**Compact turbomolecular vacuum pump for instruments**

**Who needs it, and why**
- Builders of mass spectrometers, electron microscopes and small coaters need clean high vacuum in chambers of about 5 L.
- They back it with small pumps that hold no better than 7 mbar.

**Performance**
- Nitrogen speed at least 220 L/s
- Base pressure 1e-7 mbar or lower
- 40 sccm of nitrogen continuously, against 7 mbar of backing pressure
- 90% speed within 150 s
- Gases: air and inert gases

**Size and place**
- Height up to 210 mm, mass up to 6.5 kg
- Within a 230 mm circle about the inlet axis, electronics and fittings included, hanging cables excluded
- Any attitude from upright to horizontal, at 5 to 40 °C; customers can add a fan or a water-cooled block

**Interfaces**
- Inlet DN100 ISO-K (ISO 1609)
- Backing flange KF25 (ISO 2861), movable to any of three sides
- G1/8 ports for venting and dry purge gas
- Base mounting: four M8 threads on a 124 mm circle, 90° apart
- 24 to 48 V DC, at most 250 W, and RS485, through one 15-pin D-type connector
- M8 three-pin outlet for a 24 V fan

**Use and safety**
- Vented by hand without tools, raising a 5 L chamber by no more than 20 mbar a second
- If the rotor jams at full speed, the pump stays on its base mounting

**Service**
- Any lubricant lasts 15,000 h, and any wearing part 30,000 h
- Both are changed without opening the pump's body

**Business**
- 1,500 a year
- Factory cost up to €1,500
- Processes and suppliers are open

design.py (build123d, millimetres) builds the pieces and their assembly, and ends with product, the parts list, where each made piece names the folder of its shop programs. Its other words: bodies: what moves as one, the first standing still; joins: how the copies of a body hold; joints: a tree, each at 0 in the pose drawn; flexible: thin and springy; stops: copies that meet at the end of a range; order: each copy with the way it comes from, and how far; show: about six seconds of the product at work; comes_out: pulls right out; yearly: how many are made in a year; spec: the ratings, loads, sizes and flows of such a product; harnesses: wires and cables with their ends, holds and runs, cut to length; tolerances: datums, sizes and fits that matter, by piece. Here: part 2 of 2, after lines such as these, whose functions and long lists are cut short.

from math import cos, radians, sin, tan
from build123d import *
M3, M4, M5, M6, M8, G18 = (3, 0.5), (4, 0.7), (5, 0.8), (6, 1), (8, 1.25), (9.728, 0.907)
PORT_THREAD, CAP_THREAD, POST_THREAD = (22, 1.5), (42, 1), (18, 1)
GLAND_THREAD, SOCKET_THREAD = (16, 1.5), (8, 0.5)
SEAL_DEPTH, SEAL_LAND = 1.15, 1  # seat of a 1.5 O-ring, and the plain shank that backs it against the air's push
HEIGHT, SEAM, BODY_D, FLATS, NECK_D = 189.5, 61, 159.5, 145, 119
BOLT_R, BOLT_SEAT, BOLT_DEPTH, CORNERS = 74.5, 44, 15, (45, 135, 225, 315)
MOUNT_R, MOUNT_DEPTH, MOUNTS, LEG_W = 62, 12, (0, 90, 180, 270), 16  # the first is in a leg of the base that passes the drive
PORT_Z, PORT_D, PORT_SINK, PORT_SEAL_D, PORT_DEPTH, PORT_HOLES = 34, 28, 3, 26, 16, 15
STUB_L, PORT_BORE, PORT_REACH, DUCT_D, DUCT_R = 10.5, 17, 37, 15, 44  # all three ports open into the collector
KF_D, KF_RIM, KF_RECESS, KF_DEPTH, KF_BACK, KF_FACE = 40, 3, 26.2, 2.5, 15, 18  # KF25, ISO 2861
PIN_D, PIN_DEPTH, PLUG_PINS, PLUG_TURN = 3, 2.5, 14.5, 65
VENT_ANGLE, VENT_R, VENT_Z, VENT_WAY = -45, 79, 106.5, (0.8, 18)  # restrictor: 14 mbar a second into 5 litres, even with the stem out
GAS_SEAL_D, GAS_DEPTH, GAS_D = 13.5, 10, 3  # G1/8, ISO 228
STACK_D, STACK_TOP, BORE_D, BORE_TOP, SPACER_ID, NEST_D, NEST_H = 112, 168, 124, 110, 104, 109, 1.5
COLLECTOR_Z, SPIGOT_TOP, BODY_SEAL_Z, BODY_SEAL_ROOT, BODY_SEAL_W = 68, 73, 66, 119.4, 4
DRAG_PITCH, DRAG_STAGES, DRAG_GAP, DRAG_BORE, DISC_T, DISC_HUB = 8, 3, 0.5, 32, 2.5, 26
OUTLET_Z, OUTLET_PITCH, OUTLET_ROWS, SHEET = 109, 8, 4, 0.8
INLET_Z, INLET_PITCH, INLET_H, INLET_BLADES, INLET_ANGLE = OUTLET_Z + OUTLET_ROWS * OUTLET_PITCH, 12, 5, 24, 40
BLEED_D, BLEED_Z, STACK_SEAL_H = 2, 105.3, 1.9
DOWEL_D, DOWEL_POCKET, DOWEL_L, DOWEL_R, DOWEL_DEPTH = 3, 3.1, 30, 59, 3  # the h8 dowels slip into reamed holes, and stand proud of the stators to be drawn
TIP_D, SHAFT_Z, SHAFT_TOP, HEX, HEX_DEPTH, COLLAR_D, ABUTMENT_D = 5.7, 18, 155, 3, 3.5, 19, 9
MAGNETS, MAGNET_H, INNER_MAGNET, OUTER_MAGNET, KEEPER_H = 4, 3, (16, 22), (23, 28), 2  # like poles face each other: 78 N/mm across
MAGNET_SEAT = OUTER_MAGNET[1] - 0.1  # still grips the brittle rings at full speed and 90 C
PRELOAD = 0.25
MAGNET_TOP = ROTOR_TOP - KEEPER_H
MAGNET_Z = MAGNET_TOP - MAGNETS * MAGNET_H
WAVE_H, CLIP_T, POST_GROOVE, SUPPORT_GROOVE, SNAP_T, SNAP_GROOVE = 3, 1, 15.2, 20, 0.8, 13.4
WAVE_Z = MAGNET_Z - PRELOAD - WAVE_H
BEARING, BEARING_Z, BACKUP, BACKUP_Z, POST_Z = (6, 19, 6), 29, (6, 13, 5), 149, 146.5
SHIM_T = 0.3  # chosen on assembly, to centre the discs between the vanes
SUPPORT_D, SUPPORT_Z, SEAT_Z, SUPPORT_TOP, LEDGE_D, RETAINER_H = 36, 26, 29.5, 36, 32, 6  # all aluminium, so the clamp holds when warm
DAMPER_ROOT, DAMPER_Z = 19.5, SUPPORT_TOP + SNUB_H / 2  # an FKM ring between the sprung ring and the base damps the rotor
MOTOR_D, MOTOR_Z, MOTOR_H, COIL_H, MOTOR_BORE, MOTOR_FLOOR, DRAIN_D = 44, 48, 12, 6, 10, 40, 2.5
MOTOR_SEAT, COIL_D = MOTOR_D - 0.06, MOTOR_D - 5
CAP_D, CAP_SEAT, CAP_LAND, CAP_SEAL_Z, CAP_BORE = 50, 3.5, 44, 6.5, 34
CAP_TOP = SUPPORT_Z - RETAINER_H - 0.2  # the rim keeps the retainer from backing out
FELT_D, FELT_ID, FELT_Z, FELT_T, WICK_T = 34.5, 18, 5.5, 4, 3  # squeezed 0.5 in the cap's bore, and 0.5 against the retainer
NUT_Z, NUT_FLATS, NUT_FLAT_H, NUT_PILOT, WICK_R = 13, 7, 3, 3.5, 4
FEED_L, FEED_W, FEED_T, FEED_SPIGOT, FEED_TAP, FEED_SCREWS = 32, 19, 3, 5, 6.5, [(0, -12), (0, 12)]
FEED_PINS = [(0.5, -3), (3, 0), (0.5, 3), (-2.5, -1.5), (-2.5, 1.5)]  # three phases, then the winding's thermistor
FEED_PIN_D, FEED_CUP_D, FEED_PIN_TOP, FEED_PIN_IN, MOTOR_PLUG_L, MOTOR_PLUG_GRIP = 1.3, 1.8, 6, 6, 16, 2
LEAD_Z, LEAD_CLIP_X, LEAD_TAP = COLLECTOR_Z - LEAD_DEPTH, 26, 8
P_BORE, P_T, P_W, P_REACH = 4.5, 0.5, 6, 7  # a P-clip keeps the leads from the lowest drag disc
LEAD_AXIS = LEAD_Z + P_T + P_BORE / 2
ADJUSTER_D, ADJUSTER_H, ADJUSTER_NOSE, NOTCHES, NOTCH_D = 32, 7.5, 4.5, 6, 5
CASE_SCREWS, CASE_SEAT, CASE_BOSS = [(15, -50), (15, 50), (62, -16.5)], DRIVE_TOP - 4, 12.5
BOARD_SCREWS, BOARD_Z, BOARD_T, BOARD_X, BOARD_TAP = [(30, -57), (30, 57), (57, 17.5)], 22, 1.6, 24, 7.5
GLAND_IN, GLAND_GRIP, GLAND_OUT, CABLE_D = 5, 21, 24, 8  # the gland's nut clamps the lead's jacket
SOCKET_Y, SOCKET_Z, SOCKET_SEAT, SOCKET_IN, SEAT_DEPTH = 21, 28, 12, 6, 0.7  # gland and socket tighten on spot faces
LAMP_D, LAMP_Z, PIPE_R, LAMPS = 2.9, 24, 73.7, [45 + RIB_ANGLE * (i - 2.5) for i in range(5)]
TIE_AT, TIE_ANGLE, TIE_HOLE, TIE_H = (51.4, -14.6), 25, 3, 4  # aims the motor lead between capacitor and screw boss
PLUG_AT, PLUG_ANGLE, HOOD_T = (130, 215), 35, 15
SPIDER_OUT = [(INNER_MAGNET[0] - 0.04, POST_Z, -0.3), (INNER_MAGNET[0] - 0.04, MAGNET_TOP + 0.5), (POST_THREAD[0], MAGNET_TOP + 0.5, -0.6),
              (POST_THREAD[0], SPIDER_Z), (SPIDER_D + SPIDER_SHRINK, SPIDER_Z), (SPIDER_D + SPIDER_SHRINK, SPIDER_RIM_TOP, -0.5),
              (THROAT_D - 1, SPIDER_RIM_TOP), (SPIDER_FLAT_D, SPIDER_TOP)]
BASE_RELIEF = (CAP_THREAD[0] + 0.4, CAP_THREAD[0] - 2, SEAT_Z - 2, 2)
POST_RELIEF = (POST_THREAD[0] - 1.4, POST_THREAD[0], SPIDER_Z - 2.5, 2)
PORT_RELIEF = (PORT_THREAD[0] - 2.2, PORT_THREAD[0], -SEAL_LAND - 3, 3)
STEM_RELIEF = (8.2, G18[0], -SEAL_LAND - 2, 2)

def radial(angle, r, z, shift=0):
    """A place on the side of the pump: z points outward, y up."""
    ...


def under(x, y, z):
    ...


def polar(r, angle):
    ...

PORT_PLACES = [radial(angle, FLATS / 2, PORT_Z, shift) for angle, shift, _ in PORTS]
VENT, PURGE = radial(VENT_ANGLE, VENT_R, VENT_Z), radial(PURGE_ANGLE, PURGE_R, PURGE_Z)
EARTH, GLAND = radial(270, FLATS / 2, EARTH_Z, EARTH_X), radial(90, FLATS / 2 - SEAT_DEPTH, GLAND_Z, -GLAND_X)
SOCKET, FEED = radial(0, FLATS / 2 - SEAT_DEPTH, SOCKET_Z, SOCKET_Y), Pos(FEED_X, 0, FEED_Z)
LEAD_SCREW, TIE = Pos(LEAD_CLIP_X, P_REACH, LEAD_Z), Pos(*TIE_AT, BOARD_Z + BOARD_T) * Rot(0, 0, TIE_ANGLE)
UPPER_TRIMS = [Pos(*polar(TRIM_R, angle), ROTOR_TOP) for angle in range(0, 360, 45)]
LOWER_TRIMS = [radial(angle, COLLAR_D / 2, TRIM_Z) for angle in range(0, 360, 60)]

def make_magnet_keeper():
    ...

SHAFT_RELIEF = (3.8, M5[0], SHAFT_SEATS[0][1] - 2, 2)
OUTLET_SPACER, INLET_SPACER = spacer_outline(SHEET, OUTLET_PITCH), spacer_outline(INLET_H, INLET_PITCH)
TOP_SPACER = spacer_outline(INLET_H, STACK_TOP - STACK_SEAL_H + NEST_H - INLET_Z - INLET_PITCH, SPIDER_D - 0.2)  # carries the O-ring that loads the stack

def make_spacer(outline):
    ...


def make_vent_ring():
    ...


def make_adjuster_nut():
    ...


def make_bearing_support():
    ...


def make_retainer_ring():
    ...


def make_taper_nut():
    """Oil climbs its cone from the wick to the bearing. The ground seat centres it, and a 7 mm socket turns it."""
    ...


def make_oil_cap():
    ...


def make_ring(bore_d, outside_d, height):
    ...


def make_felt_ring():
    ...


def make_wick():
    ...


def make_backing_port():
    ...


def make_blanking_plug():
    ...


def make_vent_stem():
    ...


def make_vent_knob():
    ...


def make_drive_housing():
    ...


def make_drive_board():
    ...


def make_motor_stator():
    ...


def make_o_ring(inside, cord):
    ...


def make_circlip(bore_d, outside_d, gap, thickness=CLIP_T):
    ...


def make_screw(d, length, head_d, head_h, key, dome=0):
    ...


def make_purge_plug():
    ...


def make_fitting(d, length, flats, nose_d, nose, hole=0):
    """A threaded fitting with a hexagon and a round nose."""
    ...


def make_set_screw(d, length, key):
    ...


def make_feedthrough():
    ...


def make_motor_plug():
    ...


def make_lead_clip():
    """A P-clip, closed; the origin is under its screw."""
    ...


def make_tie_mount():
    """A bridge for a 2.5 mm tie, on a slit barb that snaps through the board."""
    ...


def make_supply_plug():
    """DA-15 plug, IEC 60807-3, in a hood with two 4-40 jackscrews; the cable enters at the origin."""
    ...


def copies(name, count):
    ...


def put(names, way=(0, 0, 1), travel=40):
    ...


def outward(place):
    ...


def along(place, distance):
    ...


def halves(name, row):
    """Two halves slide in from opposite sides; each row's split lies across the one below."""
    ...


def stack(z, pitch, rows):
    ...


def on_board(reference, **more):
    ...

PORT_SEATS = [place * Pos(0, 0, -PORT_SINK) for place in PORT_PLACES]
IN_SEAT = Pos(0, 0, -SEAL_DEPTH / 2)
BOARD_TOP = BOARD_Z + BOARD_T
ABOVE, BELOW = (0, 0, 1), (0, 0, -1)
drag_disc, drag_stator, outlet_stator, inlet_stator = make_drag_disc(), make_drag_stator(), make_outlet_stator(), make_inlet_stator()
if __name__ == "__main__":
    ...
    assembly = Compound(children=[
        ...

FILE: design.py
        *[Pos(*polar(DOWEL_R, angle), SPIGOT_TOP - DOWEL_DEPTH) * make_ring(0, DOWEL_D - 0.01, DOWEL_L) for angle in CORNERS[::2]],  # Stator dowel
        Rot(0, 0, VENT_ANGLE) * make_vent_ring(),  # Vent ring-1
        *[place * outlet_stator for place in stack(OUTLET_Z, OUTLET_PITCH, OUTLET_ROWS)],  # Outlet stator
        *[Pos(0, 0, OUTLET_Z + i * OUTLET_PITCH) * make_spacer(OUTLET_SPACER) for i in range(OUTLET_ROWS)],  # Outlet spacer
        *[place * inlet_stator for place in stack(INLET_Z, INLET_PITCH, 2)],  # Inlet stator
        Pos(0, 0, INLET_Z) * make_spacer(INLET_SPACER),  # Inlet spacer-1
        Pos(0, 0, INLET_Z + INLET_PITCH) * make_spacer(TOP_SPACER),  # Top spacer-1
        Pos(0, 0, STACK_TOP - STACK_SEAL_H / 2) * make_o_ring(106, 2.5),  # Stack seal-1
        Pos(0, 0, BODY_SEAL_Z) * make_o_ring(119, 3),  # Body seal-1
        *[under(*polar(BOLT_R, angle), BOLT_SEAT) * make_screw(6, 30, 10, 6, 5) for angle in CORNERS],  # Body screw
        *[Pos(0, 0, MAGNET_Z + i * MAGNET_H) * make_ring(*OUTER_MAGNET, MAGNET_H) for i in range(MAGNETS)],  # Outer magnet
        *[Pos(0, 0, MAGNET_Z - PRELOAD + i * MAGNET_H) * make_ring(*INNER_MAGNET, MAGNET_H) for i in range(MAGNETS)],  # Inner magnet
        Pos(0, 0, MAGNET_TOP) * make_magnet_keeper(),  # Magnet keeper-1
        Pos(0, 0, MAGNET_TOP - PRELOAD) * make_adjuster_nut(),  # Adjuster nut-1
        Pos(0, 0, WAVE_Z) * make_ring(16.4, 21, WAVE_H),  # Wave spring-1
        Pos(0, 0, WAVE_Z - CLIP_T) * make_circlip(POST_GROOVE, 20, 2),  # Post circlip-1
        Pos(0, 0, BACKUP_Z) * make_ring(*BACKUP),  # Backup bearing-1
        Pos(0, 0, BACKUP_Z - SNAP_T) * make_circlip(10.8, SNAP_GROOVE, 3, SNAP_T),  # Backup circlip-1
        *[place * Pos(0, 0, -0.2) * make_set_screw(3, 4, 1.5) for place in (UPPER_TRIMS[0], LOWER_TRIMS[0])],  # Balance screw
        Pos(0, 0, BEARING_Z + BEARING[2]) * make_ring(BEARING[0], ABUTMENT_D, SHIM_T),  # Height shim-1
        Location() * make_bearing_support(),  # Bearing support-1
        Pos(0, 0, DAMPER_Z) * make_o_ring(19, 1.5),  # Damper ring-1
        Pos(0, 0, BEARING_Z) * make_ring(BEARING[0], 10.2, BEARING[2]),  # Bearing inner ring-1
        Pos(0, 0, BEARING_Z) * make_ring(10.3, *BEARING[1:]),  # Bearing outer ring-1
        Pos(0, 0, BEARING_Z - CLIP_T) * make_circlip(16, SUPPORT_GROOVE, 5),  # Bearing circlip-1
        Pos(0, 0, SUPPORT_Z - RETAINER_H) * make_retainer_ring(),  # Retainer ring-1
        Location() * make_taper_nut(),  # Taper nut-1
        Location() * make_oil_cap(),  # Oil cap-1
        Pos(0, 0, CAP_SEAL_Z) * make_o_ring(41.5, 1.5),  # Cap seal-1
        *[Pos(0, 0, FELT_Z + i * FELT_T) * make_felt_ring() for i in range(3)],  # Felt ring
        Pos(0, 0, FELT_Z + 3 * FELT_T) * make_wick(),  # Wick-1
        Pos(0, 0, MOTOR_Z) * make_motor_stator(),  # Motor stator-1
        Pos(0, 0, MOTOR_Z - 1) * make_ring(MOTOR_BORE, 16, MOTOR_H + 2),  # Motor magnet-1
        FEED * make_feedthrough(),  # Feedthrough-1
        FEED * IN_SEAT * make_o_ring(12.5, 1.5),  # Feedthrough seal-1
        *[FEED * Pos(x, y, FEED_T) * make_screw(3, 8, 5.5, 3, 2.5) for x, y in FEED_SCREWS],  # Feedthrough screw
        LEAD_SCREW * make_lead_clip(),  # Lead clip-1
        LEAD_SCREW * Pos(0, 0, 2 * P_T) * make_screw(3, 8, 5.5, 3, 2.5),  # Clip screw-1
        FEED * Pos(0, 0, -FEED_SPIGOT) * make_motor_plug(),  # Motor plug-1
        PORT_SEATS[0] * Rot(0, 0, 20) * make_backing_port(),  # Backing port-1
        *[seat * Rot(0, 0, PLUG_TURN) * make_blanking_plug() for seat in PORT_SEATS[1:]],  # Blanking plug
        *[seat * IN_SEAT * make_o_ring(22.5, 1.5) for seat in PORT_SEATS],  # Port seal
        VENT * make_vent_stem(),  # Vent stem-1
        VENT * make_vent_knob(),  # Vent knob-1
        PURGE * make_purge_plug(),  # Purge plug-1
        *[place * IN_SEAT * make_o_ring(10, 1.5) for place in (VENT, PURGE)],  # Gas seal
        EARTH * make_screw(5, 8, 9.5, 2.75, 3, dome=2.3),  # Earth screw-1
        Location() * make_drive_housing(),  # Drive housing-1
        Pos(0, 0, BOARD_Z) * make_drive_board(),  # Drive board-1
        *[Pos(x, y, BOARD_TOP) * make_screw(3, 8, 5.5, 3, 2.5) for x, y in BOARD_SCREWS],  # Board screw
        *[under(x, y, CASE_SEAT) * make_screw(4, 12, 7, 4, 3) for x, y in CASE_SCREWS],  # Housing screw
        TIE * make_tie_mount(),  # Tie mount-1
        GLAND * make_fitting(GLAND_THREAD[0], GLAND_IN, 17, 16.8, GLAND_OUT, CABLE_D),  # Cable gland-1
        SOCKET * make_fitting(SOCKET_THREAD[0], SOCKET_IN, 10, 8, 8, 5),  # Accessory socket-1
        *[radial(angle, PIPE_R, LAMP_Z) * make_ring(0, LAMP_D + 0.1, 3.5) for angle in LAMPS],  # Light pipe
        Pos(*PLUG_AT, HOOD_T / 2) * Rot(0, 0, PLUG_ANGLE) * make_supply_plug(),  # Supply plug-1
    ])


def thread(male, size, start, end):
    return {"male": male, "d": size[0], "pitch": size[1], "from": start, "to": end}


def axial(male, size, z0, z1):
    return [thread(male, size, (0, 0, z0), (0, 0, z1))]


ALLOY, STRONG_ALLOY, STAINLESS = "aluminium 6061-T6", "aluminium 7075-T6", "stainless steel 303"
MADE = {  # material, finish, threads that take another made piece
    "Base": (ALLOY, "aluminium", axial(False, CAP_THREAD, 10, BASE_RELIEF[2])
             + [thread(False, PORT_THREAD, along(seat, -SEAL_DEPTH), along(seat, PORT_SINK - PORT_DEPTH)) for seat in PORT_SEATS]),
    "Envelope": (ALLOY, "aluminium", [thread(False, G18, along(VENT, -SEAL_DEPTH), along(VENT, -GAS_DEPTH))]),
    "Spider": (ALLOY, "aluminium", axial(True, POST_THREAD, SPIDER_OUT[1][1], POST_RELIEF[2])),
    "Rotor": (STRONG_ALLOY, "aluminium", []),
    "Shaft": ("stainless steel 420", "stainless steel", axial(True, M5, SHAFT_Z, SHAFT_RELIEF[2])),
    **{name: (STRONG_ALLOY, "aluminium", []) for name in ("Drag disc", "Magnet keeper")},
    **{name: (ALLOY, "aluminium", []) for name in ("Drag stator", "Vent ring", "Outlet spacer", "Inlet stator", "Inlet spacer", "Top spacer")},
    "Outlet stator": ("aluminium 5052-H32", "aluminium", []),
    "Adjuster nut": (STAINLESS, "stainless steel", axial(False, POST_THREAD, 0, ADJUSTER_H)),
    "Bearing support": (STRONG_ALLOY, "aluminium", []),
    "Retainer ring": (STRONG_ALLOY, "anodised aluminium", axial(True, CAP_THREAD, 0, RETAINER_H)),
    "Taper nut": (STAINLESS, "stainless steel", axial(False, M5, NUT_Z, BEARING_Z)),
    "Oil cap": (ALLOY, "aluminium", axial(True, CAP_THREAD, 11, CAP_TOP)),
    "Felt ring": ("felt", "white felt", []),  # soaked with the bearing's oil
    "Wick": ("felt", "white felt", []),
    "Backing port": ("stainless steel 304", "stainless steel", axial(True, PORT_THREAD, -STUB_L, PORT_RELIEF[2])),
    "Blanking plug": (ALLOY, "aluminium", axial(True, PORT_THREAD, -STUB_L, PORT_RELIEF[2])),
    "Vent stem": (STAINLESS, "stainless steel", axial(True, G18, -8, STEM_RELIEF[2])),
    "Vent knob": ("PA6-GF30", "black plastic", []),
    "Drive housing": ("aluminium A380", "#6e6e6e paint", []),
    "Drive board": ("FR4", "green plastic", []),
}
SEALS = {"Stack seal": "106x2.5", "Body seal": "119x3", "Cap seal": "41.5x1.5", "Port seal": "22.5x1.5",
         "Feedthrough seal": "12.5x1.5", "Gas seal": "10x1.5", "Damper ring": "19x1.5"}
DISCS, OUTER_STACK = copies("Drag disc", DRAG_STAGES + 1), [*copies("Outer magnet", MAGNETS), "Magnet keeper-1"]
INLET, OUTLET = (0, 0, HEIGHT - 2), along(PORT_SEATS[0], KF_FACE - 2)

# Wiring. The installer's earth lead goes under the earth screw
PHASE_AMPS, CORE_AMPS = 8.2, 2.8  # rms in a phase at the bridge's 10 A limit; a third of 200 W at 24 V
MOTOR_WIRES = [*[(f"PH{i}", f"PH{i}.1", f"AWG18 PTFE {colour}", PHASE_AMPS) for i, colour in enumerate(("brown", "black", "grey"), 1)],
               ("WINDING", "thermistor.1", "AWG26 PTFE white", 0.001),
               ("GND", "thermistor.2", "AWG26 PTFE blue", 0.001)]  # by the feedthrough's pins: net, pad, wire, amps
PHASES = [net for net, *_ in MOTOR_WIRES[:3]]
POWER_CORES = [*[("VIN", pin, "red") for pin in (1, 6, 11)], *[("RETURN", pin, "black") for pin in (8, 13, 14)]]  # net, pin of the D-type plug, colour
SIGNAL_CORES = [("GND", 2, "grey"), ("START_IN", 3, "brown"), ("STANDBY_IN", 4, "orange"), ("NORMAL", 15, "violet"), ("FAIL", 7, "yellow"),
                ("BUS_A", 10, "white"), ("BUS_B", 12, "blue")]  # RS485 is a twisted pair on pins of its own, and 5 and 9 stay empty
CORES = [(net, str(pin), f"{end}.{i}", f"{size} {colour}", amps)
         for end, cores, size, amps in (("power", POWER_CORES, "AWG22", CORE_AMPS), ("signals", SIGNAL_CORES, "AWG26", 0.05))
         for i, (net, pin, colour) in enumerate(cores, 1)]
SOCKET_WIRES = [("AUX", 1, "brown"), ("COIL", 4, "black"), ("GND", 3, "blue")]  # pins and colours of M8, IEC 61076-2-104
MOTOR_LOOP = [(39, 9, 27.5), (29, 27, 33), (45, 27, 33), (52, 20, 33), (48, -3, 29)]  # lets the drive stand 60 mm off while it is plugged
SOCKET_LOOP = [(61.5, 30, 30), (60, 39, 31), (49, 40, 33), (49, 30, 35)]
POWER_WAY, SIGNAL_WAY = [(24, 52, 28), (25, 44, 29), (31, 41, 30), (36, 45, 30)], [(24, 54, 33), (33, 42, 34.5)]  # clear of the board's screw

# The leads are cleaned of flux, and each cup is covered with PTFE sleeve; the clip grips a sleeve of the same kind
STATOR_LEADS = {
    "name": "Stator leads", "after": "Lead clip-1",
    "ends": {"stator": {"on": "Motor stator-1", "by": "lead", "at": (COIL_D / 2, 0, MOTOR_Z + MOTOR_H + COIL_H - 2), "out": (1, 0, 0)},
             **{f"cup{i}": {"on": "Feedthrough-1", "by": "solder", "at": along(FEED * Pos(*pin), FEED_PIN_TOP), "out": ABOVE} for i, pin in enumerate(FEED_PINS, 1)}},
    "holds": {"clip": {"by": "Lead clip-1", "at": (LEAD_CLIP_X, 0, LEAD_AXIS), "along": (1, 0, 0)}},
    "runs": [{"via": ["stator", LEAD_CLIP_X - COIL_D / 2, "clip"], "cover": "white sleeve"},
             *[["clip", length, f"cup{i}"] for i, length in enumerate((21, 23, 21, 17, 17), 1)]],
    "wires": [[net, f"stator.{i}", f"cup{i}.1", wire, amps] for i, (net, _, wire, amps) in enumerate(MOTOR_WIRES, 1)]}

# Soldered and tied to the loose board; the thermistor's wires are a twisted pair.
MOTOR_LEAD = {
    "name": "Motor lead", "after": "Tie mount-1",
    "ends": {"plug": {"on": "Feedthrough-1", "drawn": "Motor plug-1", "by": "push-pull 5", "amps": 10, "mm2": 0.85,
                      "at": along(FEED, -FEED_SPIGOT - MOTOR_PLUG_L), "out": BELOW, "after": "Motor plug-1"},
             **{net: on_board(f"J1{i}") for i, net in enumerate(PHASES, 1)}, "thermistor": on_board("J4")},
    "holds": {"tie": {"tie": "Tie mount-1", "at": along(TIE, TIE_H + 2), "along": (*polar(1, TIE_ANGLE - 90), 0)},
              "fan": {"at": (55, -27, 31), "along": (-0.2, -1, 0)}},
    "runs": [{"via": ["plug", 90, *MOTOR_LOOP, "tie"], "cover": "twisted", "dressed": True}, ["tie", 14, "fan"],
             *[["fan", length, net] for net, length in zip(PHASES, (39, 29, 21))], {"via": ["fan", 15, "thermistor"], "cover": "twisted"}],
    "wires": [[net, f"plug.{i}", *rest] for i, (net, *rest) in enumerate(MOTOR_WIRES, 1)]}

# The gland waits on the cable while the cores pass the bare hole and are soldered; the cable is drawn back as the board goes in.
# The braid is clamped all round, in the hood and in the gland, which earths it through the housing's bare rim
SUPPLY_LEAD = {
    "name": "Supply lead", "after": "Supply plug-1",
    "ends": {"plug": {"on": "Supply plug-1", "drawn": "Supply plug-1", "by": "D-sub 15", "at": (*PLUG_AT, HOOD_T / 2), "out": (*polar(-1, PLUG_ANGLE), 0)},
             "jacket": {"on": "Drive housing-1", "by": "strip", "at": along(GLAND, 0), "along": (0, -1, 0)},
             "power": on_board("J1"), "signals": on_board("J2", fitted_in_place=True, after="Cable gland-1")},
    "holds": {"gland": {"by": "Cable gland-1", "at": along(GLAND, GLAND_GRIP), "along": (0, -1, 0), "after": "Cable gland-1"}},
    "runs": [["plug", 185, "gland", GLAND_GRIP, "jacket"], {"via": ["jacket", 48, *POWER_WAY, "power"], "dressed": True},
             {"via": ["jacket", 46, *SIGNAL_WAY, "signals"], "dressed": True}],
    "cables": [{"kind": "6xAWG22 + 7xAWG26 screened cable, one pair twisted, 105 C", "d": CABLE_D, "from": "plug", "to": "jacket",
                "cores": [[net, pin, pin, wire, amps] for net, pin, _, wire, amps in CORES]}],
    "wires": [[net, f"jacket.{pin}", *rest] for net, pin, *rest in CORES]}

# The crimped leads turn with the socket as it is screwed in, and take their housing afterwards
ACCESSORY_LEAD = {
    "name": "Accessory lead", "after": "Accessory socket-1",
    "ends": {"socket": {"on": "Accessory socket-1", "by": "lead", "at": along(SOCKET, -SOCKET_IN), "out": (-1, 0, 0)},
             "board": on_board("J3", fitted_in_place=True)},
    "runs": [{"via": ["socket", 50, *SOCKET_LOOP, "board"], "dressed": True}],
    "wires": [[net, f"socket.{pin}", f"board.{i}", f"AWG24 {colour}", 0.5] for i, (net, pin, colour) in enumerate(SOCKET_WIRES, 1)]}

product = {
    "name": "Compact turbomolecular pump",
    "yearly": 1500,
    "pieces": {
        **{name: {"folder": name.lower().replace(" ", "_"), "material": material, "finish": finish, "threads": threads}
           for name, (material, finish, threads) in MADE.items()},
        **{name: {"bought": f"ORING {size}", "material": "rubber FKM"} for name, size in SEALS.items()},
        **{name: {"bought": size, "material": "stainless steel 304", "finish": "stainless steel"} for name, size in (
            ("Body screw", "ISO4762 M6x30"), ("Housing screw", "ISO4762 M4x12"), ("Board screw", "ISO4762 M3x8"), ("Earth screw", "ISO7380 M5x8"),
            ("Feedthrough screw", "ISO4762 M3x8"), ("Clip screw", "ISO4762 M3x8"), ("Stator dowel", "ISO2338 3x30"), ("Balance screw", "ISO4026 M3x4"))},
        "Height shim": {"bought": "precision shim washer 6 x 9, graded 0.1 to 0.5 in steps of 0.05", "material": "stainless spring steel 301", "finish": "stainless steel", "grams": 0.1},
        "Outer magnet": {"bought": "SmCo ring magnet 28 x 23 x 3, axial, outside ground to h5", "material": "magnet SmCo", "finish": "steel", "grams": 5},
        "Inner magnet": {"bought": "SmCo ring magnet 22 x 16 x 3, axial", "material": "magnet SmCo", "finish": "steel", "grams": 4.5},
        "Wave spring": {"bought": "nested wave spring 21 x 16.4, free length 4.5, 200 N at 3", "material": "stainless spring steel 301", "finish": "stainless steel", "grams": 1},
        "Post circlip": {"bought": "inverted circlip 16 x 1 for a DIN 471 groove", "material": "stainless spring steel 301", "finish": "stainless steel", "grams": 1, "flexible": True},
        "Bearing circlip": {"bought": "circlip DIN 472 19 x 1", "material": "stainless spring steel 301", "finish": "stainless steel", "grams": 1, "flexible": True},
        "Backup circlip": {"bought": "flat snap ring for a 13 bore, 0.8 thick", "material": "stainless spring steel 301", "finish": "stainless steel", "grams": 0.3, "flexible": True},
        "Backup bearing": {"bought": "dry open ball bearing 686, 6 x 13 x 5", "material": "stainless steel 440C", "finish": "stainless steel", "grams": 2.5},
        **{f"Bearing {name} ring": {"bought": "high-speed ball bearing 626 P4 C3, 6 x 19 x 6, open, silicon nitride balls", "material": "stainless steel 440C",
                                    "finish": "stainless steel", "grams": grams} for name, grams in (("inner", 2), ("outer", 5))},
        "Motor stator": {"bought": "frameless brushless motor stator 44 x 24, potted, 24 V 160 W, with 10k thermistor", "material": "electrical steel M270-35A", "finish": "blackened steel", "grams": 140},
        "Motor magnet": {"bought": "sleeved four-pole magnet on a steel hub 16 x 10 x 14", "material": "stainless steel 304", "finish": "steel", "grams": 14},
        "Feedthrough": {"bought": "flanged hermetic feedthrough, 5 pins with solder cups, 10 A", "material": "stainless steel 304", "finish": "stainless steel", "grams": 16},
        "Motor plug": {"bought": "5-way cable socket for the feedthrough, crimp contacts for AWG26 to 18, 10 A", "material": "PBT-GF30 V0", "finish": "black plastic", "grams": 4},
        "Purge plug": {"bought": "hexagon socket blanking plug G1/8", "material": ALLOY, "finish": "black anodised aluminium", "grams": 3,
                       "threads": axial(True, G18, STEM_RELIEF[2], -8)},
        "Light pipe": {"bought": "ribbed press-in light pipe 3 x 3.5", "material": "PC", "finish": "clear", "grams": 0.03},
        "Lead clip": {"bought": "P-clip 4.5 x 6 for M3, rounded edges", "material": "stainless steel 304", "finish": "stainless steel", "grams": 0.7},
        "Tie mount": {"bought": "push-in cable tie mount for a 3 mm hole, heat-stabilised, 125 C", "material": "PA6 V0", "finish": "black plastic", "grams": 0.1},
        "Cable gland": {"bought": "EMC cable gland M16 x 1.5, clamps 5 to 9 mm", "material": "brass C360", "finish": "nickel", "grams": 22,
                        "threads": axial(True, GLAND_THREAD, 0, -GLAND_IN)},
        "Accessory socket": {"bought": "M8 panel socket, 3 pins, with AWG24 leads", "material": "brass C360", "finish": "nickel", "grams": 6, "threads": axial(True, SOCKET_THREAD, 0, -SOCKET_IN)},
        "Supply plug": {"bought": "15-pin D-type plug, 5 A a pin, with screened hood, cable clamp and jackscrews", "material": "ABS", "finish": "black plastic", "grams": 30},
    },
    "bodies": {"frame": ["Base-1"],
               "rotor": ["Shaft-1", "Rotor-1", *DISCS, *OUTER_STACK, "Motor magnet-1", "Height shim-1", "Bearing inner ring-1", "Taper nut-1",
                         *copies("Balance screw", 2)],
               "vent": ["Vent stem-1", "Vent knob-1"]},
    "joins": [*[[name, "Shaft-1", "press"] for name in ("Rotor-1", *DISCS, "Motor magnet-1")],
              *[[name, "Rotor-1", "press"] for name in OUTER_STACK],
              ["Spider-1", "Envelope-1", "press"], ["Backup bearing-1", "Spider-1", "press"],
              ["Bearing outer ring-1", "Bearing support-1", "press"], ["Motor stator-1", "Base-1", "press"], ["Motor plug-1", "Feedthrough-1", "press"],
              *[[name, "Drive housing-1", "press"] for name in copies("Light pipe", len(LAMPS))], ["Vent knob-1", "Vent stem-1", "overmould"],
              ["Tie mount-1", "Drive board-1", "snap"]],
    "joints": [{"name": "spin", "type": "hinge", "on": "frame", "moves": "rotor", "at": (0, 0, BEARING_Z + BEARING[2] / 2), "axis": BELOW},
               {"name": "vent", "type": "screw", "on": "frame", "moves": "vent", "at": along(VENT, 0), "axis": outward(VENT),
                "pitch": G18[1], "range": [0, 2880], "comes_out": True}],
    "stops": [{"joint": "vent", "at": 0, "between": ["Vent stem-1", "Envelope-1"]}],
    "harnesses": [STATOR_LEADS, MOTOR_LEAD, SUPPLY_LEAD, ACCESSORY_LEAD],
    "order": [
        put("Base-1"), put("Motor stator-1"), put("Feedthrough seal-1"), put("Feedthrough-1"), put(copies("Feedthrough screw", 2)),
        put("Lead clip-1"), put("Clip screw-1"), put("Body seal-1"),
        {"group": "rotor", "steps": [put("Shaft-1"), *[put(name, travel=100) for name in (*DISCS, "Rotor-1", *OUTER_STACK)], put("Motor magnet-1", BELOW, 50),
                                     put("Balance screw-1"), put("Balance screw-2", outward(LOWER_TRIMS[0]), 60)]},  # as many, and where, as balancing asks
        put("@rotor", travel=70),  # balanced as a whole, and kept upright by a fixture until the envelope is on
        {"group": "module", "steps": [put("Bearing support-1"), put(["Bearing outer ring-1", "Bearing inner ring-1"], BELOW), put("Bearing circlip-1", BELOW),
                                      put("Damper ring-1")]},
        put("Height shim-1", BELOW), put("@module", BELOW), put("Taper nut-1", BELOW), put("Retainer ring-1", BELOW),
        *[step for row in range(DRAG_STAGES) for step in halves("Drag stator", row)], put(copies("Stator dowel", 2)), put("Vent ring-1", travel=80),
        *[step for row in range(OUTLET_ROWS) for step in (*halves("Outlet stator", row), put(f"Outlet spacer-{row + 1}", travel=70))],
        *halves("Inlet stator", 0), put("Inlet spacer-1"), *halves("Inlet stator", 1), put("Top spacer-1"), put("Stack seal-1"),
        {"group": "envelope", "steps": [put("Spider-1"), *[put(name, BELOW) for name in (
            "Adjuster nut-1", *copies("Inner magnet", MAGNETS)[::-1], "Wave spring-1", "Post circlip-1", "Backup bearing-1", "Backup circlip-1")],
            put("Envelope-1", travel=130)]},
        put("@envelope", travel=120), put(copies("Body screw", 4), BELOW, 80),
        {"group": "cartridge", "steps": [put(name) for name in ("Oil cap-1", "Cap seal-1", *copies("Felt ring", 3), "Wick-1")]},
        put("@cartridge", BELOW),
        *[put(name, outward(place)) for i, (place, part) in enumerate(zip(PORT_PLACES, ("Backing port-1", *copies("Blanking plug", 2))))
          for name in (f"Port seal-{i + 1}", part)],
        # The knob is moulded on its stem, not pushed on
        put("Gas seal-1", outward(VENT)), {"group": "valve", "steps": [put("Vent stem-1"), put("Vent knob-1", outward(VENT))]}, put("@valve", outward(VENT)),
        put("Gas seal-2", outward(PURGE)), put("Purge plug-1", outward(PURGE)), put("Earth screw-1", outward(EARTH)),
        {"group": "board", "steps": [put("Drive board-1"), put("Tie mount-1")]},
        {"group": "drive", "steps": [put("Drive housing-1"), put("Supply plug-1"), put("@board"), put(copies("Board screw", 3)),
                                     put("Cable gland-1", outward(GLAND)), put("Accessory socket-1", outward(SOCKET)),
                                     *[put(f"Light pipe-{i}", (*polar(1, angle), 0)) for i, angle in enumerate(LAMPS, 1)]]},
        put("Motor plug-1", BELOW, 55), put("@drive", BELOW), put(copies("Housing screw", 3), BELOW, 50)],
    "tolerances": {"Rotor": {"features": [{"at": (MAGNET_SEAT / 2, 0, MAGNET_Z + MAGNET_H), "size": "H6"}]},
                   "Magnet keeper": {"features": [{"at": (OUTER_MAGNET[1] / 2, 0, KEEPER_H / 2), "size": "h6"}]}},
    "show": [{"move": {"spin": 1080}, "seconds": 4, "steady": True}, {"move": {"vent": 720}, "seconds": 1.2}, {"move": {"vent": 0}, "seconds": 1}],
    "spec": {
        "mates": [["Envelope-1", "ISO-K100 flange", (0, 0, HEIGHT), ABOVE], ["Backing port-1", "KF25 flange", along(PORT_SEATS[0], KF_FACE), outward(PORT_SEATS[0])],
                  ["Envelope-1", "G1/8", along(VENT, 0), outward(VENT)], ["Base-1", "G1/8", along(PURGE, 0), outward(PURGE)],
                  ["Base-1", f"PCD {2 * MOUNT_R}", (0, 0, 0), BELOW]],
        "vacuum": ["Envelope-1", "Base-1", "Backing port-1", *copies("Blanking plug", 2), "Oil cap-1", "Vent stem-1"],
        "mbar": 6e-8, "range_c": [5, 40], "rpm": 60000, "grams": 5700, "size": [None, None, HEIGHT],
        "volts": 24, "watts": 160,  # takes 24 to 48 V, and these watts for two minutes of run-up; heavy gas loads need a fan or water block
        "flows": [{"of": "vacuum", "bar": 1, "in": INLET, "out": OUTLET},
                  {"of": "air", "bar": 1, "in": tuple((VENT * Pos(0, -12, 1)).position), "out": OUTLET, "open": {"vent": 720}, "shut": {"vent": 0}}],
    },
}
